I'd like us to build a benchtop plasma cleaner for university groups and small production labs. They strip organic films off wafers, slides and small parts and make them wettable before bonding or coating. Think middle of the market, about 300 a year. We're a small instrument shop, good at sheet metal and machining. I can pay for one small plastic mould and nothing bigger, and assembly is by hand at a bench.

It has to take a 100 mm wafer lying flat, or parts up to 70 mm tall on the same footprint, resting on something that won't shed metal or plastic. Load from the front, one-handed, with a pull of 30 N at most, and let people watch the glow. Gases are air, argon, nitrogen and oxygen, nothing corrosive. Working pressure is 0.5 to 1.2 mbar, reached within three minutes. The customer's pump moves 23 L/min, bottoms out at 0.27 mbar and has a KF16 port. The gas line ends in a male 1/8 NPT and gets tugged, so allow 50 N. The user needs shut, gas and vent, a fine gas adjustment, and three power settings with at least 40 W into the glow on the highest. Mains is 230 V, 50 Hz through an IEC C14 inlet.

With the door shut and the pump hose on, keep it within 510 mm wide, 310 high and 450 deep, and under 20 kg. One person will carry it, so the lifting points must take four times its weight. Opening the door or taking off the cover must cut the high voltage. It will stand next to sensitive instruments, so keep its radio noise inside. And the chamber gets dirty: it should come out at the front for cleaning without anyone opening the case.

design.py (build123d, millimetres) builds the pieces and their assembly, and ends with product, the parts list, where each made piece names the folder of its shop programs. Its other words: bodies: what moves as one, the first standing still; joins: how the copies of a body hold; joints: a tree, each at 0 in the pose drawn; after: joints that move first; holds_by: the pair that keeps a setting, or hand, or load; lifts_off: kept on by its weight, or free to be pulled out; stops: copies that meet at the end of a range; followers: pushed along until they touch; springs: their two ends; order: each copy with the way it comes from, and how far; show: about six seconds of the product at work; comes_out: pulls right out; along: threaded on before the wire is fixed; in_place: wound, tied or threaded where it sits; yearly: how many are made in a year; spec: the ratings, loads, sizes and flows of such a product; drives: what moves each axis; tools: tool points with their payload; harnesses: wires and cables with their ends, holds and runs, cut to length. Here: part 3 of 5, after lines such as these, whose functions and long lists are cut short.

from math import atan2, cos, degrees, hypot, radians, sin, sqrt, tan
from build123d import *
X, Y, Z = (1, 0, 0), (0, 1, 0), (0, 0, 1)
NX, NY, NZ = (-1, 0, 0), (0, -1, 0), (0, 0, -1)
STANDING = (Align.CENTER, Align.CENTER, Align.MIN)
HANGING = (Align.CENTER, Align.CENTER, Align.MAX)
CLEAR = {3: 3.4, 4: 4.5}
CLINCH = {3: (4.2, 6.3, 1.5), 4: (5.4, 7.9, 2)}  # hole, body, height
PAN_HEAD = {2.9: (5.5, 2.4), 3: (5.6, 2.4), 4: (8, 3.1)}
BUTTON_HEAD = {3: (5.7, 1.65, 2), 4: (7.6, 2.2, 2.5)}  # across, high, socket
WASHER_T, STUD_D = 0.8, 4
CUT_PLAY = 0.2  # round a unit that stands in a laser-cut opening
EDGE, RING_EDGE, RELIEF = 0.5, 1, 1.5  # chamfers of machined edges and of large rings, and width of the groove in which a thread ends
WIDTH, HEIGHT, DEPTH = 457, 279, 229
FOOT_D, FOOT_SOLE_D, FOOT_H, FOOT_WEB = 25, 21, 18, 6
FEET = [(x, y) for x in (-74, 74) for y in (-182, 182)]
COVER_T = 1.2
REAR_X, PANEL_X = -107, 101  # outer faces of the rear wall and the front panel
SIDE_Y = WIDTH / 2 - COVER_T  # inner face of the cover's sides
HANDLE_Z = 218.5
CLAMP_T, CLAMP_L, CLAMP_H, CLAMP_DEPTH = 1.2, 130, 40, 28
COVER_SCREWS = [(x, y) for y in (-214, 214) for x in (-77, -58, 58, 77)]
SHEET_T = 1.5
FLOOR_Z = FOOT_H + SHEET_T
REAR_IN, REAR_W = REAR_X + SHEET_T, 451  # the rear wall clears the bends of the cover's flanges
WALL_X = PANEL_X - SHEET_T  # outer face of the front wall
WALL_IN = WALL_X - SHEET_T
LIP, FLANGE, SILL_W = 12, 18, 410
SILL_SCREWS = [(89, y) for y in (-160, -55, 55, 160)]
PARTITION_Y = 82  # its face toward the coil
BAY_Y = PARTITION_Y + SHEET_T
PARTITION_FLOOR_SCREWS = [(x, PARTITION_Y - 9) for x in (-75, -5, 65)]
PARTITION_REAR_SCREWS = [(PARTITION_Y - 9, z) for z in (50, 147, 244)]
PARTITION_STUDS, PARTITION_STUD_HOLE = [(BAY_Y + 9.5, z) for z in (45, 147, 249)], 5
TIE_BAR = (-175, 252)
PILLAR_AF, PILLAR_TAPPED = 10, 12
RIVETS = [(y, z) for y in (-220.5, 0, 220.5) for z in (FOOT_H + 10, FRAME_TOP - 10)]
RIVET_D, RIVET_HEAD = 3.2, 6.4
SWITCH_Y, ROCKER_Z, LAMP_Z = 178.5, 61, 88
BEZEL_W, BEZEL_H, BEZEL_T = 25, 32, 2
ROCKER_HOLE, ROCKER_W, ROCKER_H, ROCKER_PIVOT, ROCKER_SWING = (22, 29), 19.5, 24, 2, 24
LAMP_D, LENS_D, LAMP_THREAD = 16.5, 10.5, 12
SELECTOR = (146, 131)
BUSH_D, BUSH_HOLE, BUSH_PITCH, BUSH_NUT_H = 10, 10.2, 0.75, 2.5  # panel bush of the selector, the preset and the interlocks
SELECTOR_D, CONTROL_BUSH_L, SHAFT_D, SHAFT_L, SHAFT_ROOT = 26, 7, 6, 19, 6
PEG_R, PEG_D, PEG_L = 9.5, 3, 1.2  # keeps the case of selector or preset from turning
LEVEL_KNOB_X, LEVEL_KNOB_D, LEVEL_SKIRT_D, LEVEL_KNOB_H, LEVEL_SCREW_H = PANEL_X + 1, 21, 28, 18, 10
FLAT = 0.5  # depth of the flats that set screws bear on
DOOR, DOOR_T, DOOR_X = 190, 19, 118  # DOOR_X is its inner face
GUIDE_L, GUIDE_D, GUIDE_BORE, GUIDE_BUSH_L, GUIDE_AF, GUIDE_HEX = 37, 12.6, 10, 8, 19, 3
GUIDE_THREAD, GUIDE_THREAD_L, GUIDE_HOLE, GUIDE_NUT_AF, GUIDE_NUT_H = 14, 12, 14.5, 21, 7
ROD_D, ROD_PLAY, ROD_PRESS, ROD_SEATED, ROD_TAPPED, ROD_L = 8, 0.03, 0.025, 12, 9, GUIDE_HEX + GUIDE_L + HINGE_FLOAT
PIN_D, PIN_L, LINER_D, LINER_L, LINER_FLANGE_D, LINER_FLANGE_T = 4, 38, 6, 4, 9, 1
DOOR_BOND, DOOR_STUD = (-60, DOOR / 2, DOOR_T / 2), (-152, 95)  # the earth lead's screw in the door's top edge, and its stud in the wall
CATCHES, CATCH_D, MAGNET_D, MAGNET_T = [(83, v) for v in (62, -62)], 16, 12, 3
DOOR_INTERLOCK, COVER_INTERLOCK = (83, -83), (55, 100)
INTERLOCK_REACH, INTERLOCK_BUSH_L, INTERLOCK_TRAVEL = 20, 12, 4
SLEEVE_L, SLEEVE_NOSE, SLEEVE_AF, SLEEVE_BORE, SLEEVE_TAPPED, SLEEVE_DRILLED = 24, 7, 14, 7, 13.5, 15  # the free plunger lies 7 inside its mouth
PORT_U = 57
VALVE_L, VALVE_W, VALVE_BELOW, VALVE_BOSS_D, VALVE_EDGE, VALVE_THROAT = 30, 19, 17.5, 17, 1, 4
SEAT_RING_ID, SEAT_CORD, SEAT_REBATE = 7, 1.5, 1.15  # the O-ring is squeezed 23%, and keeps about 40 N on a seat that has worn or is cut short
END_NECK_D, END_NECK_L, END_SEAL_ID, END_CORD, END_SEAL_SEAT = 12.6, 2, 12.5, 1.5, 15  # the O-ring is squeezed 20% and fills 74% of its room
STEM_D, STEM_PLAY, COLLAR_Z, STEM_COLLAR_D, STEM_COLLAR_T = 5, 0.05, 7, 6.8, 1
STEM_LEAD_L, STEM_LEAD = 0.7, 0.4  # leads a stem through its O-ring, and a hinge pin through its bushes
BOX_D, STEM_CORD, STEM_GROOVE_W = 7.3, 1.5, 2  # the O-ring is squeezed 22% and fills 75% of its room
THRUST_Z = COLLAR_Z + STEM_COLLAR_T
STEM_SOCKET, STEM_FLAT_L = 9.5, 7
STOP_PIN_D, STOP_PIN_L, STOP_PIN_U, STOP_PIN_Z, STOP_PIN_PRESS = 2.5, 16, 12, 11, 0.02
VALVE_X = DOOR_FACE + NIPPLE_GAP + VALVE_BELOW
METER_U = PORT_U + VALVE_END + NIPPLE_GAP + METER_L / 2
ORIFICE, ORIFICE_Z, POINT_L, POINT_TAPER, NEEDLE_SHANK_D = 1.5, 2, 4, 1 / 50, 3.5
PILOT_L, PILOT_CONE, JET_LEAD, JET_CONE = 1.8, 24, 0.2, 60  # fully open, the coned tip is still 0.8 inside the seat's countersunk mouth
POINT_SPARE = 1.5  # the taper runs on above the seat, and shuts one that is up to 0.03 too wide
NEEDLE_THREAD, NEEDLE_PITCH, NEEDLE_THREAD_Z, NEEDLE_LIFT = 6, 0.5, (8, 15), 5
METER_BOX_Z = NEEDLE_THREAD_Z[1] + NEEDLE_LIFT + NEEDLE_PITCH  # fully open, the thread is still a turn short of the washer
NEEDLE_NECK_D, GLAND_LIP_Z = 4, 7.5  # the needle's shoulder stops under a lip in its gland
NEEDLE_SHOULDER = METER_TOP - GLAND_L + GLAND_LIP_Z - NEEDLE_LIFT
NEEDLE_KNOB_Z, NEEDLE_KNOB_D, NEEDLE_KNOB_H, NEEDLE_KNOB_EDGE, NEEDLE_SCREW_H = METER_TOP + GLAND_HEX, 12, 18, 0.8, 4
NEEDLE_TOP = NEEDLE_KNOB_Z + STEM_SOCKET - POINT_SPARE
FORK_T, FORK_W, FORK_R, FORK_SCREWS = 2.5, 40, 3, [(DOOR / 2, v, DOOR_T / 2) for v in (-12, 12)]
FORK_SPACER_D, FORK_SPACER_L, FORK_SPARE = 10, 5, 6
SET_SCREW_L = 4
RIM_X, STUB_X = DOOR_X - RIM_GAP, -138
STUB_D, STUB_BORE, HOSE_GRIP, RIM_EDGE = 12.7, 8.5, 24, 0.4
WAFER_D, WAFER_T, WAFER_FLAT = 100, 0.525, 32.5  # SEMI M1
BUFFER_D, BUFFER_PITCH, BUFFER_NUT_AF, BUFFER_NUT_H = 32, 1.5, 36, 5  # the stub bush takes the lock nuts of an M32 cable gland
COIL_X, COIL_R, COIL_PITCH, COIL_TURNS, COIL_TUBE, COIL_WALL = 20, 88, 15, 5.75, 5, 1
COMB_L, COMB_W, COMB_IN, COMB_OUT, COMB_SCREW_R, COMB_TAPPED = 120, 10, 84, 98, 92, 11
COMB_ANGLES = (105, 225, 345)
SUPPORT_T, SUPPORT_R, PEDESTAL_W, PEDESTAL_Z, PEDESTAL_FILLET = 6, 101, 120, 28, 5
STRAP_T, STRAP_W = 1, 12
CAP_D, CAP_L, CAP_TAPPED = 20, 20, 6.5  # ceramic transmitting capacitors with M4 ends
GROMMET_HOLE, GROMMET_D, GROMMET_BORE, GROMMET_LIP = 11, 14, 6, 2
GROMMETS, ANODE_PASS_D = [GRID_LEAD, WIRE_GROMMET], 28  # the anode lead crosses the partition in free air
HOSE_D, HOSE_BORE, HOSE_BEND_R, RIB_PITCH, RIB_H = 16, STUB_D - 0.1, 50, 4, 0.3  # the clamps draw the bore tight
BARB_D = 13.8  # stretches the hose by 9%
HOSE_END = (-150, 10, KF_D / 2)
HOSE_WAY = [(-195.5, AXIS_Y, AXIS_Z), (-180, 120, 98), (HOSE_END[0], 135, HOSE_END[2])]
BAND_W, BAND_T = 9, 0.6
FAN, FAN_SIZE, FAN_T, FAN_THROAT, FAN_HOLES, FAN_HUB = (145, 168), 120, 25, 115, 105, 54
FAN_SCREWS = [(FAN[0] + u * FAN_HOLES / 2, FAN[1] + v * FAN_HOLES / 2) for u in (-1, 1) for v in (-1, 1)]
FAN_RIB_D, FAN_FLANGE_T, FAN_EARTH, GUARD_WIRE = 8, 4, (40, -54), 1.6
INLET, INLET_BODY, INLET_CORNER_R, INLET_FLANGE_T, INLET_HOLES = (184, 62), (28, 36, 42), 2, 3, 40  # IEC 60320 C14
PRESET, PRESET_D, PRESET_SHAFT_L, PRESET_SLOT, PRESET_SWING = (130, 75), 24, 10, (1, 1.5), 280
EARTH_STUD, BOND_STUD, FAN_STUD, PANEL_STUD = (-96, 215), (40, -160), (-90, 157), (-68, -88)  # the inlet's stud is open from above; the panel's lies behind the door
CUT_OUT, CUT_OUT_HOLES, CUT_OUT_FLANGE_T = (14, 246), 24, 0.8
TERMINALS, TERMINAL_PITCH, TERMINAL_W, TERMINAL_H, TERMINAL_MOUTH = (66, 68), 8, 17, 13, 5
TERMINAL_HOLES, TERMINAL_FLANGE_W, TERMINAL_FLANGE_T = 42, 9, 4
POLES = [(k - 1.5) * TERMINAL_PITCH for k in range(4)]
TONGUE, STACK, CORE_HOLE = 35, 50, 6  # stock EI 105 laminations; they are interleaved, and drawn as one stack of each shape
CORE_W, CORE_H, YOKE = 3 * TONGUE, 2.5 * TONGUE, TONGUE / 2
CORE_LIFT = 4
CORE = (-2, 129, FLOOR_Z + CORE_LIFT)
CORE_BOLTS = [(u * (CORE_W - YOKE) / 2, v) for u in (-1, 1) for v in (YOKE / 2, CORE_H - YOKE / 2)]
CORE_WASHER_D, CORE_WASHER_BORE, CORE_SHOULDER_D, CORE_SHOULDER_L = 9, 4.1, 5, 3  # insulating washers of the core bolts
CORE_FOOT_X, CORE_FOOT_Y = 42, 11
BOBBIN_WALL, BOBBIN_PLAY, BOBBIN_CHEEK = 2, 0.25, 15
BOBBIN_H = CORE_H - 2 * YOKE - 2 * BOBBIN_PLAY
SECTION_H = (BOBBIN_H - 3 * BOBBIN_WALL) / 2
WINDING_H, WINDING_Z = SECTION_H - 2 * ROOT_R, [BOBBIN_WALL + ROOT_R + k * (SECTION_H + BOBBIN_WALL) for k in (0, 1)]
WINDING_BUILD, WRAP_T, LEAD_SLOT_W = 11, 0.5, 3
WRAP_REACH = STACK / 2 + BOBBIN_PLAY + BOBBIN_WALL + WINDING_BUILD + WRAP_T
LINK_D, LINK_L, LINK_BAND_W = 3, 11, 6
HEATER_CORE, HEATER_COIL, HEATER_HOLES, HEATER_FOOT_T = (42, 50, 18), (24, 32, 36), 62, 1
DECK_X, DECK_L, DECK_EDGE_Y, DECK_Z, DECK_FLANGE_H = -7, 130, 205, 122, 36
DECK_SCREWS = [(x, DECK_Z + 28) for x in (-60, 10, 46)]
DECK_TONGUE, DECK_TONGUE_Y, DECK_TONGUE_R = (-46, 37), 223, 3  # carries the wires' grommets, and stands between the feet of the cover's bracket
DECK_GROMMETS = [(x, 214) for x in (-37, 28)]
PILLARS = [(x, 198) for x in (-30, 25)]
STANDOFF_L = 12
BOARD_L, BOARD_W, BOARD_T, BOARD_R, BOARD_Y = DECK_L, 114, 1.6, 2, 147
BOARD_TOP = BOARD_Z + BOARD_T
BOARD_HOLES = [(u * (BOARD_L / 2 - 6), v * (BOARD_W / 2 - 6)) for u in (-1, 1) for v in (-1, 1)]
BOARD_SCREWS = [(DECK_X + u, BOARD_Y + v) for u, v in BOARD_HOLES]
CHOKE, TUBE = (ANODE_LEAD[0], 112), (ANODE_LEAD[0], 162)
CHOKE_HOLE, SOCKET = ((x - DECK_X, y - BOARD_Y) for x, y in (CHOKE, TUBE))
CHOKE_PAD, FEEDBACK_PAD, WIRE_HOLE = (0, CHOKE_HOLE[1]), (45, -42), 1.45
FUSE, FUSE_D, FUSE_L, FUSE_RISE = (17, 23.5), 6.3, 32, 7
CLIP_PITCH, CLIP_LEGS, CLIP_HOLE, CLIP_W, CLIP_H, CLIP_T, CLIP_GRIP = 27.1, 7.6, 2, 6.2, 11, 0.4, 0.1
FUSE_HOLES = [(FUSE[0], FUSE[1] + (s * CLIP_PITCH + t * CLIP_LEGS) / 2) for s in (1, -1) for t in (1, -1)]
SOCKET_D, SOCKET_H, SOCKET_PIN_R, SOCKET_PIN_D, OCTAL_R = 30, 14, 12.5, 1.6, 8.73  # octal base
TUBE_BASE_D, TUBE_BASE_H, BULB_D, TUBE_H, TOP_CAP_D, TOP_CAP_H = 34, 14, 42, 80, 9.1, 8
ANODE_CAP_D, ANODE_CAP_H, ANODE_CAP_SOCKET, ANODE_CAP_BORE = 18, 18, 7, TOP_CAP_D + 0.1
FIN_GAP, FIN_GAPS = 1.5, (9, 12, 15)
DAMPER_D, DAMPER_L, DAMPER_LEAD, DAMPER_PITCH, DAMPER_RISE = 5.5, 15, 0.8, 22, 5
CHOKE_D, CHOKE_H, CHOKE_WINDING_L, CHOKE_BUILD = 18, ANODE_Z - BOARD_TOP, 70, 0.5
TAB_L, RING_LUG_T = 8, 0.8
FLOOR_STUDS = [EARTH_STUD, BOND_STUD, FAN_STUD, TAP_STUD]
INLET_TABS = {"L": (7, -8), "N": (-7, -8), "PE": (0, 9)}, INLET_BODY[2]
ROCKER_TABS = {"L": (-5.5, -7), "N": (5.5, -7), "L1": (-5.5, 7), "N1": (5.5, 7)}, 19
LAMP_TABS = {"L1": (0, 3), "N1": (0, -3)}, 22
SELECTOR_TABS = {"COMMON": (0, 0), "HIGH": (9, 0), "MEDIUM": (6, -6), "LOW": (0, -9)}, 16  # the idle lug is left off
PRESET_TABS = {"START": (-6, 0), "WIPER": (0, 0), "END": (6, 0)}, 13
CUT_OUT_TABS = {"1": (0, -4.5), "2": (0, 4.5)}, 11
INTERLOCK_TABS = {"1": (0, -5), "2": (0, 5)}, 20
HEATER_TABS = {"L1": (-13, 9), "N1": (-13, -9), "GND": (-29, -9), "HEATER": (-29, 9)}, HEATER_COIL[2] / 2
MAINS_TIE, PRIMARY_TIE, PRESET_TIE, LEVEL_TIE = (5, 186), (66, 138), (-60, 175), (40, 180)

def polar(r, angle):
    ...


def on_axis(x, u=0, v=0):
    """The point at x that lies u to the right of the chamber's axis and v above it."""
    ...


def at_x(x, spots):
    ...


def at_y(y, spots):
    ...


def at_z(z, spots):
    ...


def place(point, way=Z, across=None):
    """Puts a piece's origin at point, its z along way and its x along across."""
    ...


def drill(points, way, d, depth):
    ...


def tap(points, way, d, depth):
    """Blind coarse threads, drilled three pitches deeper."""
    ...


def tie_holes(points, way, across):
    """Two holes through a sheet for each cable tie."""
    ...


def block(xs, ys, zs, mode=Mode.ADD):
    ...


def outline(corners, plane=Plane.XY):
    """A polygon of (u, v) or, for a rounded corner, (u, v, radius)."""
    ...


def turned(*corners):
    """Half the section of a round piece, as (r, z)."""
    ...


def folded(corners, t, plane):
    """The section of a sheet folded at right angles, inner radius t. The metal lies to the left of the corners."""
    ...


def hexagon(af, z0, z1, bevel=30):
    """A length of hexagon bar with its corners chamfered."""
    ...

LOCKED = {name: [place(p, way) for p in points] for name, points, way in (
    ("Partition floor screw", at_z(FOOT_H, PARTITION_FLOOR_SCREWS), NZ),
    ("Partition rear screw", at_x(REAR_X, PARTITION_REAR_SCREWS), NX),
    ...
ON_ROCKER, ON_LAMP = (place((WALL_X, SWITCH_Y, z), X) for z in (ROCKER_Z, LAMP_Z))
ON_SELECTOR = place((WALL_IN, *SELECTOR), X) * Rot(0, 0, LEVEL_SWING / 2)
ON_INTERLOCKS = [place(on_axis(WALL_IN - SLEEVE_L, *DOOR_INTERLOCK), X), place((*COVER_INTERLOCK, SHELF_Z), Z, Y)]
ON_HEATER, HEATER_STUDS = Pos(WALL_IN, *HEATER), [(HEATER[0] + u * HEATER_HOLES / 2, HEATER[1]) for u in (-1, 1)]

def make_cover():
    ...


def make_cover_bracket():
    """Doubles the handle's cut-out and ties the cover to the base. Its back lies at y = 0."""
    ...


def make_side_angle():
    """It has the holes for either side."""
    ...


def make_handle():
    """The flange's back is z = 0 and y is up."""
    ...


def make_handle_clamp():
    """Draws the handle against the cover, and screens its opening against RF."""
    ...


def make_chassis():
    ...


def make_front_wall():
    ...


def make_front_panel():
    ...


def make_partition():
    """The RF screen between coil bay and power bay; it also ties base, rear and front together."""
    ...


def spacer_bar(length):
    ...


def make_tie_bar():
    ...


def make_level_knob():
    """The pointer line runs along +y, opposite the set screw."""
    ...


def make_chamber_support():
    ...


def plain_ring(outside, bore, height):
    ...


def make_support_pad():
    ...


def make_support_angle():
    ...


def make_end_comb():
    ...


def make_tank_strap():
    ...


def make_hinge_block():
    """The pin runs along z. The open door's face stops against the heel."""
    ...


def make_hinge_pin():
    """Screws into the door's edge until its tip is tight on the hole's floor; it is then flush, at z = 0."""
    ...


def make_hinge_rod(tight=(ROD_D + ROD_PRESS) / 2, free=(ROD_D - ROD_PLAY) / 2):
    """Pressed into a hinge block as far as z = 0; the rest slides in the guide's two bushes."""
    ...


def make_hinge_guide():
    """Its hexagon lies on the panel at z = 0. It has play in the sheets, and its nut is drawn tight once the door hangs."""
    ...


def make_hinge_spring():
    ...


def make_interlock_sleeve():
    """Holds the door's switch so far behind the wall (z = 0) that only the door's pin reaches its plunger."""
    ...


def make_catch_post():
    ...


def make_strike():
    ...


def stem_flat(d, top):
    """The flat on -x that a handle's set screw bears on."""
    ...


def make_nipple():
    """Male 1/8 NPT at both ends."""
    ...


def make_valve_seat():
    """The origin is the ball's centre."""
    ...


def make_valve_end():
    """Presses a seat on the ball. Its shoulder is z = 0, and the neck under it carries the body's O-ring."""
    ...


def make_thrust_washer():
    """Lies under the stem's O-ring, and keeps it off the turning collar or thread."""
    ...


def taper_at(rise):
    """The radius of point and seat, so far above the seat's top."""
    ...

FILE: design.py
def needle_point():
    """The ground point from its coned tip to the taper's root, as (r, z)."""
    tip = (taper_at(-POINT_L) - PILOT_L * tan(radians(PILOT_CONE / 2)), ORIFICE_Z - POINT_L - PILOT_L)
    return [tip, *[(taper_at(rise), ORIFICE_Z + rise) for rise in (-POINT_L, POINT_SPARE)]]


def make_needle():
    """Drawn shut. The slender point meters the gas, and its tip never leaves the seat."""
    r, neck, thread, shank = (STEM_D - STEM_PLAY) / 2, (NEEDLE_NECK_D - STEM_PLAY) / 2, NEEDLE_THREAD / 2, NEEDLE_SHANK_D / 2
    (low, high), (tip, knee, (root, root_z)) = NEEDLE_THREAD_Z, needle_point()
    with BuildPart() as needle:
        revolve(turned((0, tip[1]), tip, knee, (root, root_z), (shank, root_z + shank - root), (shank, low - RELIEF), (thread, low), (thread, high), (r, high),
                       (r, NEEDLE_SHOULDER), (neck, NEEDLE_SHOULDER), (neck, NEEDLE_TOP - STEM_LEAD_L), (neck - STEM_LEAD, NEEDLE_TOP), (0, NEEDLE_TOP)), Axis.Z)
        stem_flat(NEEDLE_NECK_D, NEEDLE_TOP)
    return needle.part


def make_needle_knob():
    """It is set on the needle to land on the gland as the point shuts, so a hand can't wedge the point in its seat."""
    with BuildPart() as knob:  # knurled
        Cylinder(NEEDLE_KNOB_D / 2, NEEDLE_KNOB_H, align=STANDING)
        chamfer(knob.edges().filter_by(GeomType.CIRCLE), NEEDLE_KNOB_EDGE)
        drill([(0, 0, 0)], Z, NEEDLE_NECK_D, STEM_SOCKET)
        drill([(0, 0, NEEDLE_SCREW_H)], NX, 3, NEEDLE_KNOB_D / 2)
    return knob.part


def make_valve_fork():
    """Holds the metering body to the door's edge, so that neither lever nor gas line can turn the pipe threads. x runs out from the door's inner face."""
    reach = VALVE_X + VALVE_W / 2 - DOOR_X
    with BuildPart() as fork:
        with BuildSketch():
            RectangleRounded(reach, FORK_W, FORK_R, align=(Align.MIN, Align.CENTER))
            with Locations((reach, 0)):
                RectangleRounded(2 * (VALVE_W + FORK_SPARE) + FORK_R, VALVE_W + CUT_PLAY, FORK_R / 2, mode=Mode.SUBTRACT)
        extrude(amount=FORK_T)
        drill([(z, v, 0) for _, v, z in FORK_SCREWS], Z, CLEAR[4], FORK_T)
    return fork.part


# ================================================================ transformer and oscillator
def make_core_frame():
    """Clamps one face of the core (y = 0) and stands on the base."""
    with BuildPart() as frame:
        extrude(folded([(0, CORE_H), (0, -CORE_LIFT), (FLANGE, -CORE_LIFT)], SHEET_T, Plane.YZ), CORE_W / 2, both=True)
        with BuildSketch(Plane.XZ):
            with Locations((0, CORE_H / 2)):
                RectangleRounded(CORE_W - 2 * YOKE + 3, CORE_H - 2 * YOKE + 3, 2)
        extrude(amount=-SHEET_T, mode=Mode.SUBTRACT)
        drill(at_y(0, CORE_BOLTS), Y, CORE_SHOULDER_D + CUT_PLAY, SHEET_T)
        drill([(x, CORE_FOOT_Y, -CORE_LIFT) for x in (-CORE_FOOT_X, CORE_FOOT_X)], Z, CLINCH[4][0], SHEET_T)
    return frame.part


def round_tongue(build, radius=None):
    """The outline that lies build outside the bobbin's tube."""
    with BuildSketch() as sketch:
        RectangleRounded(*(size + 2 * (BOBBIN_PLAY + BOBBIN_WALL + build) for size in (TONGUE, STACK)), radius or BOBBIN_WALL + build)
    return sketch.sketch


def winding(under, build):
    with BuildPart() as coil:
        extrude(round_tongue(under + build), WINDING_H)
        extrude(round_tongue(under), WINDING_H, mode=Mode.SUBTRACT)
    return coil.part


def make_primary_winding():
    return winding(0, WINDING_BUILD)


def make_anode_winding():
    return winding(0, WINDING_BUILD)


def make_winding_wrap():
    """Covers a section and anchors its leads."""
    return winding(WINDING_BUILD, WRAP_T)


def round_link(build):
    """The outline of tape that lies build over the primary's wrap and the thermal link on it."""
    with BuildSketch() as taut:
        with Locations((0, WRAP_REACH + LINK_D / 2)):
            link = Circle(LINK_D / 2 + build, mode=Mode.PRIVATE)
        make_hull(link.edges() + round_tongue(WINDING_BUILD + WRAP_T + build).edges())
    return taut.sketch


def make_link_band():
    """Binds the thermal link to the primary."""
    with BuildPart() as band:
        extrude(round_link(WRAP_T), LINK_BAND_W / 2, both=True)
        extrude(round_link(0), LINK_BAND_W / 2, both=True, mode=Mode.SUBTRACT)
    return band.part


def make_deck():
    under, (left, right) = DECK_Z - SHEET_T, DECK_TONGUE
    with BuildPart() as deck:
        extrude(folded([(BAY_Y, DECK_Z + DECK_FLANGE_H), (BAY_Y, under), (DECK_EDGE_Y, under)], SHEET_T, Plane.YZ.offset(DECK_X)), DECK_L / 2, both=True)
        tongue = [(left, DECK_EDGE_Y), (right, DECK_EDGE_Y), (right, DECK_TONGUE_Y, DECK_TONGUE_R), (left, DECK_TONGUE_Y, DECK_TONGUE_R)]
        extrude(outline(tongue, Plane.XY.offset(under)), SHEET_T)
        drill(at_z(under, DECK_GROMMETS), Z, GROMMET_HOLE, SHEET_T)
        drill(at_y(BAY_Y, DECK_SCREWS), Y, CLEAR[4], SHEET_T)
        drill(at_z(under, PILLARS), Z, CLEAR[4], SHEET_T)
        drill(at_z(under, BOARD_SCREWS), Z, CLINCH[3][0], SHEET_T)
        tie_holes([(*LEVEL_TIE, under)], Z, Y)
        tie_holes([(*PRESET_TIE, under)], Z, X)
    return deck.part


def make_deck_pillar():
    return spacer_bar(DECK_Z - SHEET_T - FLOOR_Z)


def make_board():
    """Rectifier, filter, bleeders, fuse, screen divider and clamp, and the grid circuit."""
    with BuildPart() as board:
        with BuildSketch():
            RectangleRounded(BOARD_L, BOARD_W, BOARD_R)
        extrude(amount=BOARD_T)
        drill(at_z(0, BOARD_HOLES), Z, 3.2, BOARD_T)
        drill([(*CHOKE_HOLE, 0)], Z, 4.3, BOARD_T)
        drill(at_z(0, [CHOKE_PAD, FEEDBACK_PAD]), Z, WIRE_HOLE, BOARD_T)
        drill(at_z(0, FUSE_HOLES), Z, CLIP_HOLE, BOARD_T)
        with Locations(SOCKET), PolarLocations(SOCKET_PIN_R, 8, 22.5):
            Hole(SOCKET_PIN_D / 2)
    return board.part

def make_choke_former():
    with BuildPart() as former:
        Cylinder(CHOKE_D / 2, CHOKE_H, align=STANDING)
        chamfer(former.edges().filter_by(GeomType.CIRCLE), EDGE)
        tap([(0, 0, 0)], Z, 4, PILLAR_TAPPED)
        tap([(0, 0, CHOKE_H)], NZ, 4, PILLAR_TAPPED)
    return former.part


def make_choke_winding():
    return plain_ring(CHOKE_D + 2 * CHOKE_BUILD, CHOKE_D, CHOKE_WINDING_L)


def make_anode_cap():
    """A finned connector that cools the tube's top seal."""
    with BuildPart() as cap:
        Cylinder(ANODE_CAP_D / 2, ANODE_CAP_H, align=STANDING)
        with Locations(*[(0, 0, z) for z in FIN_GAPS]):
            add(plain_ring(ANODE_CAP_D, 10, FIN_GAP), mode=Mode.SUBTRACT)
        drill([(0, 0, 0)], Z, ANODE_CAP_BORE, ANODE_CAP_SOCKET)
        drill([(0, 0, 0)], Z, 3, ANODE_CAP_H)
        drill([(0, 0, ANODE_CAP_SOCKET / 2)], X, 3, ANODE_CAP_D / 2)
    return cap.part


# ================================================================ bought units
def make_foot():
    with BuildPart() as foot:
        revolve(turned((2.2, 0), (FOOT_D / 2, 0), (FOOT_SOLE_D / 2, -FOOT_H, 2), (5.5, -FOOT_H), (5.5, -FOOT_WEB), (2.2, -FOOT_WEB)), Axis.Z)
    return foot.part


def hose_path():
    with BuildLine() as path:
        FilletPolyline(on_axis(STUB_X + HOSE_GRIP), *HOSE_WAY, HOSE_END, radius=HOSE_BEND_R)
    return path.wire()


def make_hose():
    path = hose_path()
    ribs = int((path.length - 2 * HOSE_GRIP) / RIB_PITCH)
    stations = [(0, 0), *[(HOSE_GRIP + k * RIB_PITCH / 2, k % 2 * RIB_H) for k in range(2 * ribs + 1)], (path.length, 0)]
    across, rings = Vector(Z), []
    for along, dip in stations:  # the wire spiral shows through the wall as rings
        way = path % (along / path.length)
        across -= way * across.dot(way)
        rings.append(Wire.make_circle(HOSE_D / 2 - dip, Plane(path @ (along / path.length), across, way)))
    with BuildPart() as hose:
        add(Solid.make_loft(rings, ruled=True))
        with BuildSketch(Plane(path @ 0, z_dir=NX)):
            Circle(HOSE_BORE / 2)
        sweep(path=path, mode=Mode.SUBTRACT)
        drill([HOSE_END], Y, BARB_D - 0.1, HOSE_GRIP)  # where the barbs stretch it, only its bore is drawn wider
    return hose.part


def make_hose_clamp():
    r = HOSE_D / 2
    with BuildPart() as clamp:
        add(plain_ring(2 * (r + BAND_T), 2 * r, BAND_W))
        block((-6, 6), (r + 0.2, r + 4), (0, BAND_W))
        with Locations(place((-6, r + 4, BAND_W / 2), X)):
            Cylinder(3.6, 12, align=STANDING)
            add(hexagon(7, 12, 17))
    return clamp.part


def tabs(spots, deep, width=6.3):
    with Locations(*at_z(-deep, spots.values())):
        Box(width, 0.8, TAB_L, align=HANGING)


def make_rocker_case():
    w, h = ROCKER_HOLE[0] - 0.1, ROCKER_HOLE[1] - 0.1
    with BuildPart() as case:
        with BuildSketch():
            RectangleRounded(BEZEL_W, BEZEL_H, 1.2)
        extrude(amount=BEZEL_T)
        chamfer(case.edges().group_by(Axis.Z)[-1], 0.6)
        Box(w, h, ROCKER_TABS[1], align=HANGING)
        for side in (-1, 1):  # snap wings
            extrude(outline([(side * h / 2, -SHEET_T), (side * (h / 2 + 0.6), -SHEET_T), (side * h / 2, -8)], Plane.YZ), 6, both=True)
        block((-ROCKER_W / 2 - 0.3, ROCKER_W / 2 + 0.3), (-ROCKER_H / 2 - 0.8, ROCKER_H / 2 + 0.8), (-9, BEZEL_T), Mode.SUBTRACT)
        drill([(-w / 2, 0, -ROCKER_PIVOT)], X, 2.1, w)
        tabs(*ROCKER_TABS)
    return case.part


def make_rocker():
    """The pivot is the x axis."""
    half = ROCKER_H / 2
    with BuildPart() as rocker:
        extrude(outline([(half - 1, -4), (half, 0), (half - 0.5, 4.8, 0.6), (1.5, 5.5, 20), (3.4 - half, 9, 0.6), (0.5 - half, 4.5, 6), (-half, 0)], Plane.YZ), ROCKER_W / 2, both=True)
        Cylinder(1, ROCKER_HOLE[0] - 0.3, rotation=(0, 90, 0))
    return rocker.part


def make_lamp_body():
    with BuildPart() as body:
        revolve(turned((0, -LAMP_TABS[1]), (5, -LAMP_TABS[1]), (5, -12), (LAMP_THREAD / 2, -12), (LAMP_THREAD / 2, 0), (LAMP_D / 2, 0), (LAMP_D / 2, 1.8, 0.6),
                       (LENS_D / 2 + 0.3, 1.8), (LENS_D / 2, 0.5), (0, 0.5)), Axis.Z)
        tabs(*LAMP_TABS, 4.8)
    return body.part


def make_lamp_lens():
    with BuildPart() as lens:
        revolve(turned((0, 0.5), (LENS_D / 2, 0.5), (LENS_D / 2, 6.5, 4), (0, 6.5)), Axis.Z)
    return lens.part


def control_case(d, lugs):
    """A rotary control that bears on the back of its panel at z = 0."""
    with BuildPart() as case:
        Cylinder(d / 2, lugs[1], align=HANGING)
        Cylinder(BUSH_D / 2, CONTROL_BUSH_L, align=STANDING)
        with Locations((PEG_R, 0)):
            Cylinder(PEG_D / 2, PEG_L, align=STANDING)
        drill([(0, 0, -SHAFT_ROOT)], Z, SHAFT_D, CONTROL_BUSH_L + SHAFT_ROOT)
        tabs(*lugs, 2.8)
    return case.part


def control_shaft(length):
    with Locations((0, 0, -SHAFT_ROOT)):
        Cylinder((SHAFT_D - 0.05) / 2, length + SHAFT_ROOT, align=STANDING)


def make_selector_case():
    return control_case(SELECTOR_D, SELECTOR_TABS)


def make_selector_shaft():
    with BuildPart() as shaft:
        control_shaft(SHAFT_L)
        block((-SHAFT_D, SHAFT_D), (-SHAFT_D, FLAT - SHAFT_D / 2), (CONTROL_BUSH_L + 2, SHAFT_L), Mode.SUBTRACT)
    return shaft.part


def make_preset_case():
    return control_case(PRESET_D, PRESET_TABS)


def make_preset_shaft():
    with BuildPart() as shaft:
        control_shaft(PRESET_SHAFT_L)
        with Locations((0, 0, PRESET_SHAFT_L)):
            Box(SHAFT_D, *PRESET_SLOT, align=HANGING, mode=Mode.SUBTRACT)
    return shaft.part


def make_interlock_case():
    with BuildPart() as case:
        Box(12, 18, INTERLOCK_TABS[1], align=HANGING)
        Cylinder(BUSH_D / 2, INTERLOCK_BUSH_L, align=STANDING)
        drill([(0, 0, -6)], Z, 5.1, INTERLOCK_BUSH_L + 6)
        tabs(*INTERLOCK_TABS, 4.8)
    return case.part


def make_interlock_plunger():
    with BuildPart() as plunger:
        revolve(turned((0, -5), (2.5, -5), (2.5, INTERLOCK_REACH, 1.5), (0, INTERLOCK_REACH)), Axis.Z)
    return plunger.part


def make_thermal_cut_out():
    """Its sensing cap lies on the partition at z = 0."""
    with BuildPart() as cut_out:
        with BuildSketch():
            SlotCenterToCenter(CUT_OUT_HOLES, 8, rotation=90)
            Circle(9.5)
        extrude(amount=-CUT_OUT_FLANGE_T)
        Cylinder(8, CUT_OUT_TABS[1], align=HANGING)
        drill([(0, v * CUT_OUT_HOLES / 2, 0) for v in (-1, 1)], NZ, CLEAR[3], CUT_OUT_FLANGE_T)
        tabs(*CUT_OUT_TABS, 4.8)
    return cut_out.part


def make_fan_case():
    """Air enters at z = 0; the motor hangs on four struts at the far side. A rib carries each screw's load from flange to flange."""
    corners = [(y - FAN[0], z - FAN[1], 0) for y, z in FAN_SCREWS]
    with BuildPart() as case:
        with BuildSketch(Plane.XY, Plane.XY.offset(FAN_T - FAN_FLANGE_T)):
            RectangleRounded(FAN_SIZE, FAN_SIZE, 6)
        extrude(amount=FAN_FLANGE_T)
        Cylinder(FAN_SIZE / 2 - 0.5, FAN_T, align=STANDING)
        drill([(0, 0, 0)], Z, FAN_THROAT, FAN_T)
        with BuildSketch(Plane.XY.offset(FAN_T - 3)):
            Circle(FAN_HUB / 2)
            for angle in (45, 135):
                Rectangle(FAN_THROAT + 2, 5, rotation=angle)
        extrude(amount=3)
        with Locations((0, 0, FAN_T)):
            Cylinder(FAN_HUB / 2 - 3, FAN_T - 5, align=HANGING)
        with Locations(*corners):
            Cylinder(FAN_RIB_D / 2, FAN_T, align=STANDING)
        drill(corners, Z, 4.3, FAN_T)
        drill([(*FAN_EARTH, FAN_T)], NZ, 4, FAN_FLANGE_T)
    return case.part


def make_fan_rotor():
    with BuildPart() as blade:
        for r, chord, angle in ((FAN_HUB / 2 - 5, 22, 48), (FAN_THROAT / 2 - 4.5, 36, 26)):
            with BuildSketch(Plane.YZ.offset(r)):
                with Locations((0, 11.5)):
                    Rectangle(chord, 1.4, rotation=-angle)
        loft()
    with BuildPart() as rotor:
        revolve(turned((0, 2), (FAN_HUB / 2, 2, 1), (FAN_HUB / 2, FAN_T - 4), (0, FAN_T - 4)), Axis.Z)
        with PolarLocations(0, 5):
            add(blade.part)
        drill([(0, 0, 4.9)], Z, FAN_HUB - 5.8, FAN_T)
    return rotor.part


def make_fan_guard():
    reach = FAN_HOLES / sqrt(2)
    with BuildPart() as guard:
        with BuildSketch():
            for angle in (45, 135):
                Rectangle(2 * reach, 2 * GUARD_WIRE, rotation=angle)
            with PolarLocations(reach, 4, 45):
                Circle(4.5)
                Circle(CLEAR[4] / 2, mode=Mode.SUBTRACT)
        extrude(amount=GUARD_WIRE)
        with Locations((0, 0, GUARD_WIRE + 0.4)):
            for k in range(8):
                Torus(8 + 7 * k, GUARD_WIRE / 2)
    return guard.part


def make_mains_inlet():
    """IEC 60320 C14 with a fuse drawer under it and a filter can behind."""
    w, h, deep = INLET_BODY
    with BuildPart() as inlet:
        with BuildSketch():
            RectangleRounded(w + 3, h + 4, 3)
            SlotCenterToCenter(INLET_HOLES, 10)
        extrude(amount=INLET_FLANGE_T)
        with BuildSketch():
            RectangleRounded(w, h, INLET_CORNER_R)
        extrude(amount=-deep)
        mouth = [(-12.2, -2, 2), (12.2, -2, 2), (12.2, 9.5), (7.4, 14.3), (-7.4, 14.3), (-12.2, 9.5)]
        extrude(outline(mouth, Plane.XY.offset(INLET_FLANGE_T)), -17, mode=Mode.SUBTRACT)
        for u, v, length in ((-7, 4, 12), (7, 4, 12), (0, 8, 15)):
            with Locations((u, v, INLET_FLANGE_T - 17)):
                Box(2, 4, length, align=STANDING)
        block((-12, 12), (-16, -5), (INLET_FLANGE_T, INLET_FLANGE_T + 1))
        block((-3, 3), (-7, -5), (INLET_FLANGE_T - 1, INLET_FLANGE_T + 1), Mode.SUBTRACT)
        drill([(-INLET_HOLES / 2, 0, 0), (INLET_HOLES / 2, 0, 0)], Z, CLEAR[3], INLET_FLANGE_T)
        tabs(*INLET_TABS)
    return inlet.part


def make_terminal_block():
    """Four poles along x, between two fixing flanges; the wires enter along y."""
    with BuildPart() as strip:
        with BuildSketch():
            SlotCenterToCenter(TERMINAL_HOLES, TERMINAL_FLANGE_W)
        extrude(amount=TERMINAL_FLANGE_T)
        Box(len(POLES) * TERMINAL_PITCH, TERMINAL_W, TERMINAL_H, align=STANDING)
        for side in (-1, 1):
            drill([(x, side * TERMINAL_W / 2, TERMINAL_MOUTH) for x in POLES], (0, -side, 0), 3.2, 4.5)
            drill([(x, side * 5.5, TERMINAL_H) for x in POLES], NZ, 4, 3)
            drill([(side * TERMINAL_HOLES / 2, 0, 0)], Z, CLEAR[3], TERMINAL_FLANGE_T)
    return strip.part


def make_e_core():
    """The sheets lie square to z, and the legs end at y = YOKE."""
    with BuildPart() as core:
        with BuildSketch():
            with Locations((0, YOKE)):
                Rectangle(CORE_W, CORE_H - YOKE, align=(Align.CENTER, Align.MIN))
                with GridLocations(TONGUE + YOKE, 0, 2, 1):
                    Rectangle(YOKE, CORE_H - 2 * YOKE, align=(Align.CENTER, Align.MIN), mode=Mode.SUBTRACT)
        extrude(amount=STACK / 2, both=True)
        drill(at_z(-STACK / 2, CORE_BOLTS), Z, CORE_HOLE, STACK)
    return core.part


def make_i_core():
    with BuildPart() as core:
        Box(CORE_W, YOKE, STACK, align=(Align.CENTER, Align.MIN, Align.CENTER))
        drill(at_z(-STACK / 2, CORE_BOLTS), Z, CORE_HOLE, STACK)
    return core.part


def make_core_washer():
    """Insulates a core bolt's head and shank from one frame, so that bolts and frames make no shorted turn round the core's flux."""
    bore, shoulder, flange = CORE_WASHER_BORE / 2, CORE_SHOULDER_D / 2, CORE_WASHER_D / 2
    with BuildPart() as washer:
        revolve(turned((bore, -CORE_SHOULDER_L), (shoulder, -CORE_SHOULDER_L), (shoulder, 0), (flange, 0), (flange, WASHER_T), (bore, WASHER_T)), Axis.Z)
    return washer.part


def make_bobbin():
    """Two sections keep the mains winding apart from the anode winding. Slots in the cheeks let the leads out."""
    with BuildPart() as bobbin:
        extrude(round_tongue(0), BOBBIN_H)
        with BuildSketch(*[Plane.XY.offset(k * (SECTION_H + BOBBIN_WALL)) for k in range(3)]):
            add(round_tongue(BOBBIN_CHEEK, 6))
        extrude(amount=BOBBIN_WALL)
        with Locations(*[(0, STACK / 2 + BOBBIN_PLAY + BOBBIN_WALL + 1, z) for z in (0, BOBBIN_H - BOBBIN_WALL)]):
            Box(LEAD_SLOT_W, BOBBIN_CHEEK, BOBBIN_WALL, align=(Align.CENTER, Align.MIN, Align.MIN), mode=Mode.SUBTRACT)
        Box(TONGUE + 2 * BOBBIN_PLAY, STACK + 2 * BOBBIN_PLAY, BOBBIN_H, align=STANDING, mode=Mode.SUBTRACT)
    return bobbin.part


def make_heater_transformer():
    """Its clamp frame stands on the wall at x = 0, and its blades point down."""
    with BuildPart() as transformer:
        with BuildSketch(Plane.YZ):
            RectangleRounded(HEATER_HOLES + 10, HEATER_CORE[2], 3)
        extrude(amount=-HEATER_FOOT_T)
        with Locations((-HEATER_CORE[0] / 2, 0)):
            Box(*HEATER_CORE)
        with BuildSketch(Plane.YZ.offset(-HEATER_CORE[0] / 2)):
            RectangleRounded(*HEATER_COIL[1:], 5)
        extrude(amount=HEATER_COIL[0] / 2, both=True)
        drill([(0, u * HEATER_HOLES / 2, 0) for u in (-1, 1)], NX, CLEAR[4], HEATER_FOOT_T)
        tabs(*HEATER_TABS, 4.8)
    return transformer.part


def make_capacitor():
    with BuildPart() as capacitor:
        revolve(turned((0, 0), (5, 0), (5, 2), (CAP_D / 2, 2, 2), (CAP_D / 2, CAP_L - 2, 2), (5, CAP_L - 2), (5, CAP_L), (0, CAP_L)), Axis.Z)
        drill([(0, 0, 0)], Z, 4, CAP_TAPPED)
        drill([(0, 0, CAP_L)], NZ, 4, CAP_TAPPED)
    return capacitor.part


def make_damping_resistor():
    """Its leads are bent down through the strap, whose top is z = 0."""
    half = DAMPER_PITCH / 2
    with BuildPart() as resistor:
        with BuildLine(Plane.XZ):
            FilletPolyline((-half, -2), (-half, DAMPER_RISE), (half, DAMPER_RISE), (half, -2), radius=1.5)
        with BuildSketch(Plane((-half, 0, -2))):
            Circle(DAMPER_LEAD / 2)
        sweep()
        with Locations((0, 0, DAMPER_RISE)):
            Cylinder(DAMPER_D / 2, DAMPER_L, rotation=(0, 90, 0))
    return resistor.part


def make_fuse():
    with BuildPart() as fuse:
        Cylinder(FUSE_D / 2 - 0.3, FUSE_L)
        with Locations(*[(0, 0, s * (FUSE_L - FUSE_D) / 2) for s in (-1, 1)]):
            Cylinder(FUSE_D / 2, FUSE_D)
    return fuse.part


def make_fuse_clip():
    """Stands on the board at z = 0; the fuse lies along y."""
    with BuildPart() as clip:
        with BuildSketch(Plane.XZ):
            for inset, mode in ((0, Mode.ADD), (CLIP_T, Mode.SUBTRACT)):
                with Locations((0, inset)):
                    Rectangle(CLIP_W - 2 * inset, CLIP_H, align=(Align.CENTER, Align.MIN), mode=mode)
                with Locations((0, FUSE_RISE)):
                    Circle(FUSE_D / 2 - CLIP_GRIP + CLIP_T - inset, mode=mode)
        extrude(amount=(CLIP_LEGS + CLIP_T) / 2, both=True)
        with GridLocations(0, CLIP_LEGS, 1, 2):
            Box(CLIP_HOLE - 0.2, CLIP_T, 2 * BOARD_T, align=HANGING)
    return clip.part


def make_wafer():
    with BuildPart() as wafer:
        Cylinder(WAFER_D / 2, WAFER_T, align=STANDING)
        split(bisect_by=Plane.YZ.offset(sqrt(WAFER_D**2 - WAFER_FLAT**2) / 2), keep=Keep.BOTTOM)
    return wafer.part


def make_tube_socket():
    with BuildPart() as socket:
        add(plain_ring(SOCKET_D, 8.1, SOCKET_H))
        drill([(*polar(OCTAL_R, 22.5 + 45 * k), SOCKET_H) for k in range(8)], NZ, 2.36, 12)
    return socket.part


def make_tube_system():
    """Octal base, anode and top cap of the beam tube."""
    with BuildPart() as tube:
        Cylinder(TUBE_BASE_D / 2, TUBE_BASE_H, align=STANDING)
        Cylinder(3.9, 13, align=HANGING)
        with PolarLocations(OCTAL_R, 8, 22.5):
            Cylinder(1.18, 11, align=HANGING)
        Cylinder(1.5, TUBE_H, align=STANDING)
        block((-12, 12), (-7, 7), (26, 54))
        with Locations((0, 0, TUBE_H)):
            Cylinder(TOP_CAP_D / 2, TOP_CAP_H, align=HANGING)
    return tube.part


def make_tube_bulb():
    r, base, top = BULB_D / 2, TUBE_BASE_D / 2, TUBE_H - TOP_CAP_H
    with BuildPart() as bulb:
        revolve(turned((base, TUBE_BASE_H), (r, TUBE_BASE_H + 5, 4), (r, top, 13), (1.5, top), (1.5, top - 1), (r - 1, top - 1, 12),
                       (r - 1, TUBE_BASE_H + 5.4, 3), (base - 1.3, TUBE_BASE_H)), Axis.Z)
    return bulb.part


def make_grommet():
    r, lip, hole = GROMMET_D / 2, GROMMET_LIP, GROMMET_HOLE / 2
    with BuildPart() as grommet:
        revolve(turned((GROMMET_BORE / 2, -lip), (r, -lip, 1), (r, 0), (hole, 0), (hole, SHEET_T), (r, SHEET_T), (r, SHEET_T + lip, 1), (GROMMET_BORE / 2, SHEET_T + lip)), Axis.Z)
    return grommet.part


def make_hinge_liner():
    bore, flange = PIN_D / 2, LINER_FLANGE_D / 2
    with BuildPart() as liner:
        revolve(turned((bore, -LINER_L), (LINER_D / 2, -LINER_L), (LINER_D / 2, 0), (flange, 0), (flange, LINER_FLANGE_T), (bore, LINER_FLANGE_T)), Axis.Z)
    return liner.part


# ================================================================ standard parts
def make_threaded_rod(d, length):
    with BuildPart() as rod:
        Cylinder(d / 2, length, align=HANGING)
    return rod.part


def make_rod(d, length):
    with BuildPart() as rod:
        Cylinder(d / 2, length, align=STANDING)
    return rod.part


def make_dowel(d, length):
    with BuildPart() as dowel:
        Cylinder(d / 2, length, align=STANDING)
        chamfer(dowel.edges().filter_by(GeomType.CIRCLE), d / 10)
    return dowel.part


def make_o_ring(bore, cord):
    with BuildPart() as ring:
        Torus((bore + cord) / 2, cord / 2)
    return ring.part


def make_pan_screw(d, length):
    head, high = PAN_HEAD[d]
    with BuildPart() as screw:
        revolve(turned((0, -length), (0.38 * d, -length), (d / 2, 0.12 * d - length), (d / 2, 0), (head / 2, 0), (head / 2, high, 0.55 * high), (0, high)), Axis.Z)
        for plane in (Plane.XZ, Plane.YZ):
            extrude(outline([(-d / 2, high), (d / 2, high), (d / 6, high / 3), (-d / 6, high / 3)], plane), d / 9, both=True, mode=Mode.SUBTRACT)
    return screw.part


def hex_socket(af, top, depth):
    extrude(outline([polar(af / sqrt(3), 60 * k) for k in range(6)], Plane.XY.offset(top)), -depth, mode=Mode.SUBTRACT)


def make_cap_screw(length):
    with BuildPart() as screw:
        revolve(turned((0, -length), (2, -length), (2, 0), (3.5, 0), (3.5, 4, 0.4), (0, 4)), Axis.Z)
        hex_socket(3, 4, 2.2)
    return screw.part


def make_button_screw(d, length):
    head, high, socket = BUTTON_HEAD[d]
    with BuildPart() as screw:
        revolve(turned((0, -length), (d / 2, -length), (d / 2, 0), (head / 2, 0), (head / 2, 0.1 * d), (0.7 * d, 0.8 * high, 0.65 * d), (0.4 * d, high), (0, high)), Axis.Z)
        hex_socket(socket, high, 0.65 * high)
    return screw.part


def make_countersunk_screw(length):
    with BuildPart() as screw:
        revolve(turned((0, -length), (1.5, -length), (1.5, -1.86), (3.36, 0), (0, 0)), Axis.Z)
        hex_socket(2, 0, 1.1)
    return screw.part


def make_set_screw(length):
    with BuildPart() as screw:
        revolve(turned((0, -length), (1.15, -length), (1.5, 0.35 - length), (1.5, 0), (0, 0)), Axis.Z)
        hex_socket(1.5, 0, 1.5)
    return screw.part


def make_nut(d, af, height, bevel=30):
    with BuildPart() as nut:
        add(hexagon(af, 0, height, bevel))
        drill([(0, 0, 0)], Z, d, height)
    return nut.part


def make_lock_nut():
    with BuildPart() as nut:
        add(hexagon(7, 0, 3.2))
        revolve(turned((0, 3.2), (3.3, 3.2), (3.3, 5, 0.6), (0, 5)), Axis.Z)
        drill([(0, 0, 0)], Z, 4, 5)
    return nut.part


def make_clinch_nut(d):
    shank, body, height = CLINCH[d]
    with BuildPart() as nut:
        revolve(turned((d / 2, -0.9), (shank / 2, -0.9), (shank / 2, 0), (body / 2, 0), (body / 2, height), (d / 2, height)), Axis.Z)
    return nut.part


def make_blind_rivet():
    r, grip = RIVET_D / 2, 2 * SHEET_T
    with BuildPart() as rivet:
        revolve(turned((0.95, 1.1), (2.2, 0.9, 3), (RIVET_HEAD / 2, 0.2), (RIVET_HEAD / 2, 0), (r, 0), (r, -grip), (r + 0.7, -grip),
                       (r + 0.7, -grip - 1.5, 1), (r, -grip - 3), (0.95, -grip - 3)), Axis.Z)
    return rivet.part


if __name__ == "__main__":
    m4x6, m4x8, m4x10, m4x12, m4x16, m4x35 = (make_pan_screw(4, length) for length in (6, 8, 10, 12, 16, 35))
    m3x6, m3x8, m3x10, m3x16 = (make_pan_screw(3, length) for length in (6, 8, 10, 16))
    tapping, button, set_screw, rivet = make_pan_screw(2.9, 9.5), make_button_screw(3, 12), make_set_screw(SET_SCREW_L), make_blind_rivet()
    clinch3, clinch4, stud, standoff = make_clinch_nut(3), make_clinch_nut(4), make_rod(STUD_D, 10), plain_ring(CLINCH[3][0], 3, STANDOFF_L)
    nut, lock_nut, bush_nut, washer = make_nut(4, 7, 3.2), make_lock_nut(), make_nut(BUSH_D, 14, BUSH_NUT_H), plain_ring(8, 4.3, WASHER_T)
    gland_nut = make_nut(BUFFER_D, BUFFER_NUT_AF, BUFFER_NUT_H, bevel=10)
    foot, bracket, handle, handle_clamp = make_foot(), make_cover_bracket(), make_handle(), make_handle_clamp()
    support, pad, angle, end_comb = make_chamber_support(), make_support_pad(), make_support_angle(), make_end_comb()
    tank_strap, capacitor, grommet, hose_clamp = make_tank_strap(), make_capacitor(), make_grommet(), make_hose_clamp()
    hinge_block, hinge_pin, stop_pin = make_hinge_block(), make_hinge_pin(), make_dowel(STOP_PIN_D, STOP_PIN_L)
    hinge_liner, hinge_rod, hinge_guide, hinge_spring = make_hinge_liner(), make_hinge_rod(), make_hinge_guide(), make_hinge_spring()
    guide_bush, guide_nut = plain_ring(GUIDE_BORE, ROD_D, GUIDE_BUSH_L), make_nut(GUIDE_THREAD, GUIDE_NUT_AF, GUIDE_NUT_H)
    catch_post, magnet, strike, strike_screw = make_catch_post(), make_rod(MAGNET_D, MAGNET_T), make_strike(), make_countersunk_screw(10)
    core_bolt, core_washer, wrap, fuse_clip = make_cap_screw(60), make_core_washer(), make_winding_wrap(), make_fuse_clip()
    side_angle, lap_screw, spacer = make_side_angle(), make_button_screw(4, 8), plain_ring(FORK_SPACER_D, 4.3, FORK_SPACER_L)
    nipple, seat, valve_end, end_seal = make_nipple(), make_valve_seat(), make_valve_end(), make_o_ring(END_SEAL_ID, END_CORD)
    thrust_washer, stem_seal, seat_seal = make_thrust_washer(), make_o_ring(STEM_D, STEM_CORD), make_o_ring(SEAT_RING_ID, SEAT_CORD)
    core_frame, pillar, interlock, plunger = make_core_frame(), make_deck_pillar(), make_interlock_case(), make_interlock_plunger()

    handles = [place((0, s * WIDTH / 2, HANDLE_Z), (0, s, 0), (-s, 0, 0)) for s in (-1, 1)]
    clamp_z = -2 * COVER_T - CLAMP_DEPTH
    cage_ends = [(COIL_X - COMB_L / 2, -1), (COIL_X + COMB_L / 2, 1)]
    supports = [place(on_axis(x), X) for x in (COIL_X - COMB_L / 2 - SUPPORT_T, COIL_X + COMB_L / 2)]
    combs = [place(on_axis(COIL_X, *polar(COMB_SCREW_R, a)), way, (0, *polar(1, a))) for a, way in zip(COMB_ANGLES, (X, X, NX))]
    on_door = place(on_axis(DOOR_X), X)
    on_valve = place(on_axis(VALVE_X, PORT_U), X)
    on_meter = place(on_axis(VALVE_X, METER_U), Z, Y)
    boxes = [on_valve * Pos(0, 0, THRUST_Z), on_meter * Pos(0, 0, METER_BOX_Z)]
    on_level_knob = ON_SELECTOR * Pos(0, 0, LEVEL_KNOB_X - WALL_IN)
    on_core = Pos(CORE)
    on_bobbin = on_core * Pos(0, 0, YOKE + BOBBIN_PLAY)
    sections = [on_bobbin * Pos(0, 0, z) for z in WINDING_Z]
    on_fuse = Pos(DECK_X, BOARD_Y, BOARD_TOP) * Pos(*FUSE)
    on_tube = Pos(*TUBE, BOARD_TOP + SOCKET_H)
    on_washer = {name: [p * Pos(0, 0, WASHER_T) for p in seats] for name, seats in LOCKED.items()}
    stem_screw_x, needle_screw_x = (FLAT - d / 2 - SET_SCREW_L for d in (STEM_D, NEEDLE_NECK_D))

    assembly = Compound(children=[
        Location() * make_chassis(),  # Chassis-1
        *[Pos(p) * clinch4 for p in at_z(FLOOR_Z, FEET)],  # Foot nut
        *[Pos(p) * foot for p in at_z(FOOT_H, FEET)],  # Foot
        *[place(p, NZ) * m4x12 for p in at_z(FOOT_H - FOOT_WEB, FEET)],  # Foot screw
        *[Pos(p) * stud for p in at_z(FOOT_H, FLOOR_STUDS)],  # Earth stud
        *[Pos(*p, FLOOR_Z + t) * washer for p, t in zip(FLOOR_STUDS, (0, 0, 0, STRAP_T))],  # Earth washer
        *[Pos(*p, FLOOR_Z + t + WASHER_T) * nut for p, t in zip(FLOOR_STUDS, (RING_LUG_T, RING_LUG_T, RING_LUG_T, STRAP_T))],  # Earth nut
        *[p * washer for seats in LOCKED.values() for p in seats],  # Lock washer
        Location() * make_partition(),  # Partition-1
        *[Pos(p) * clinch4 for p in at_z(FLOOR_Z + SHEET_T, PARTITION_FLOOR_SCREWS)],  # Partition floor nut
        *[p * m4x8 for p in on_washer["Partition floor screw"]],  # Partition floor screw
        *[place(p, X) * clinch4 for p in at_x(REAR_IN + SHEET_T, PARTITION_REAR_SCREWS)],  # Partition rear nut
        *[p * m4x8 for p in on_washer["Partition rear screw"]],  # Partition rear screw
        *[place(p, Y) * grommet for p in at_y(PARTITION_Y, GROMMETS)],  # Grommet
        place((REAR_IN, *TIE_BAR), X) * make_tie_bar(),  # Tie bar-1
        on_washer["Tie bar screw"][0] * m4x10,  # Tie bar screw-1

        Location() * make_front_wall(),  # Front wall-1

        *[Pos(p) * clinch4 for p in at_z(FLOOR_Z + SHEET_T, SILL_SCREWS)],  # Sill nut
        *[p * m4x8 for p in on_washer["Sill screw"]],  # Sill screw
        *[place(p, NX) * stud for p in at_x(WALL_X, [*PARTITION_STUDS, TIE_BAR, *HEATER_STUDS])],  # Front stud
        *[place(p, NX) * lock_nut for p in at_x(WALL_IN - SHEET_T, PARTITION_STUDS)],  # Front stud nut
        Location() * make_front_panel(),  # Front panel-1
        place(on_axis(PANEL_X, *PANEL_STUD), NX) * stud,  # Panel stud-1
        place(on_axis(WALL_IN, *PANEL_STUD), NX) * washer,  # Earth washer-5
        place(on_axis(WALL_IN - WASHER_T - RING_LUG_T, *PANEL_STUD), NX) * nut,  # Earth nut-5
        place(on_axis(WALL_IN, *DOOR_STUD), X) * stud,  # Door stud-1
        place(on_axis(PANEL_X, *DOOR_STUD), X) * washer,  # Earth washer-6
        place(on_axis(PANEL_X + WASHER_T + RING_LUG_T, *DOOR_STUD), X) * nut,  # Earth nut-6
        ON_HEATER * make_heater_transformer(),  # Heater transformer-1
        *[place(p, NX) * lock_nut for p in at_x(WALL_IN - HEATER_FOOT_T, HEATER_STUDS)],  # Heater transformer nut
        *[place(p, X) * rivet for p in at_x(PANEL_X, RIVETS)],  # Panel rivet
        ON_ROCKER * make_rocker_case(),  # Mains switch-1
        place((WALL_X - ROCKER_PIVOT, SWITCH_Y, ROCKER_Z), X) * make_rocker(),  # Mains rocker-1
        ON_LAMP * make_lamp_body(),  # Lamp body-1
        ON_LAMP * make_lamp_lens(),  # Lamp lens-1
        place((WALL_IN, SWITCH_Y, LAMP_Z), NX) * make_nut(LAMP_THREAD, 18, 6),  # Lamp nut-1
        ON_SELECTOR * make_selector_case(),  # Level switch-1
        ON_SELECTOR * make_selector_shaft(),  # Level switch shaft-1
        place((PANEL_X, *SELECTOR), X) * bush_nut,  # Bush nut-1
        on_level_knob * make_level_knob(),  # Level knob-1
        on_level_knob * place((0, FLAT - SHAFT_D / 2 - 8, LEVEL_SCREW_H), NY) * make_set_screw(8),  # Level knob screw-1
        *[p * interlock for p in ON_INTERLOCKS],  # Interlock switch
        *[p * plunger for p in ON_INTERLOCKS],  # Interlock plunger
        place(on_axis(WALL_IN, *DOOR_INTERLOCK), X) * make_interlock_sleeve(),  # Interlock sleeve-1
        *[p * Pos(0, 0, t) * bush_nut for p, t in zip(ON_INTERLOCKS, (SLEEVE_L + 2 * SHEET_T, SHEET_T))],  # Bush nut

        Location() * make_cover(),  # Cover-1
        *[place((0, s * SIDE_Y, 0), Z, (-s, 0, 0)) * bracket for s in (-1, 1)],  # Cover bracket
        *[Pos(p) * clinch4 for p in at_z(FLOOR_Z + COVER_T, COVER_SCREWS)],  # Cover nut
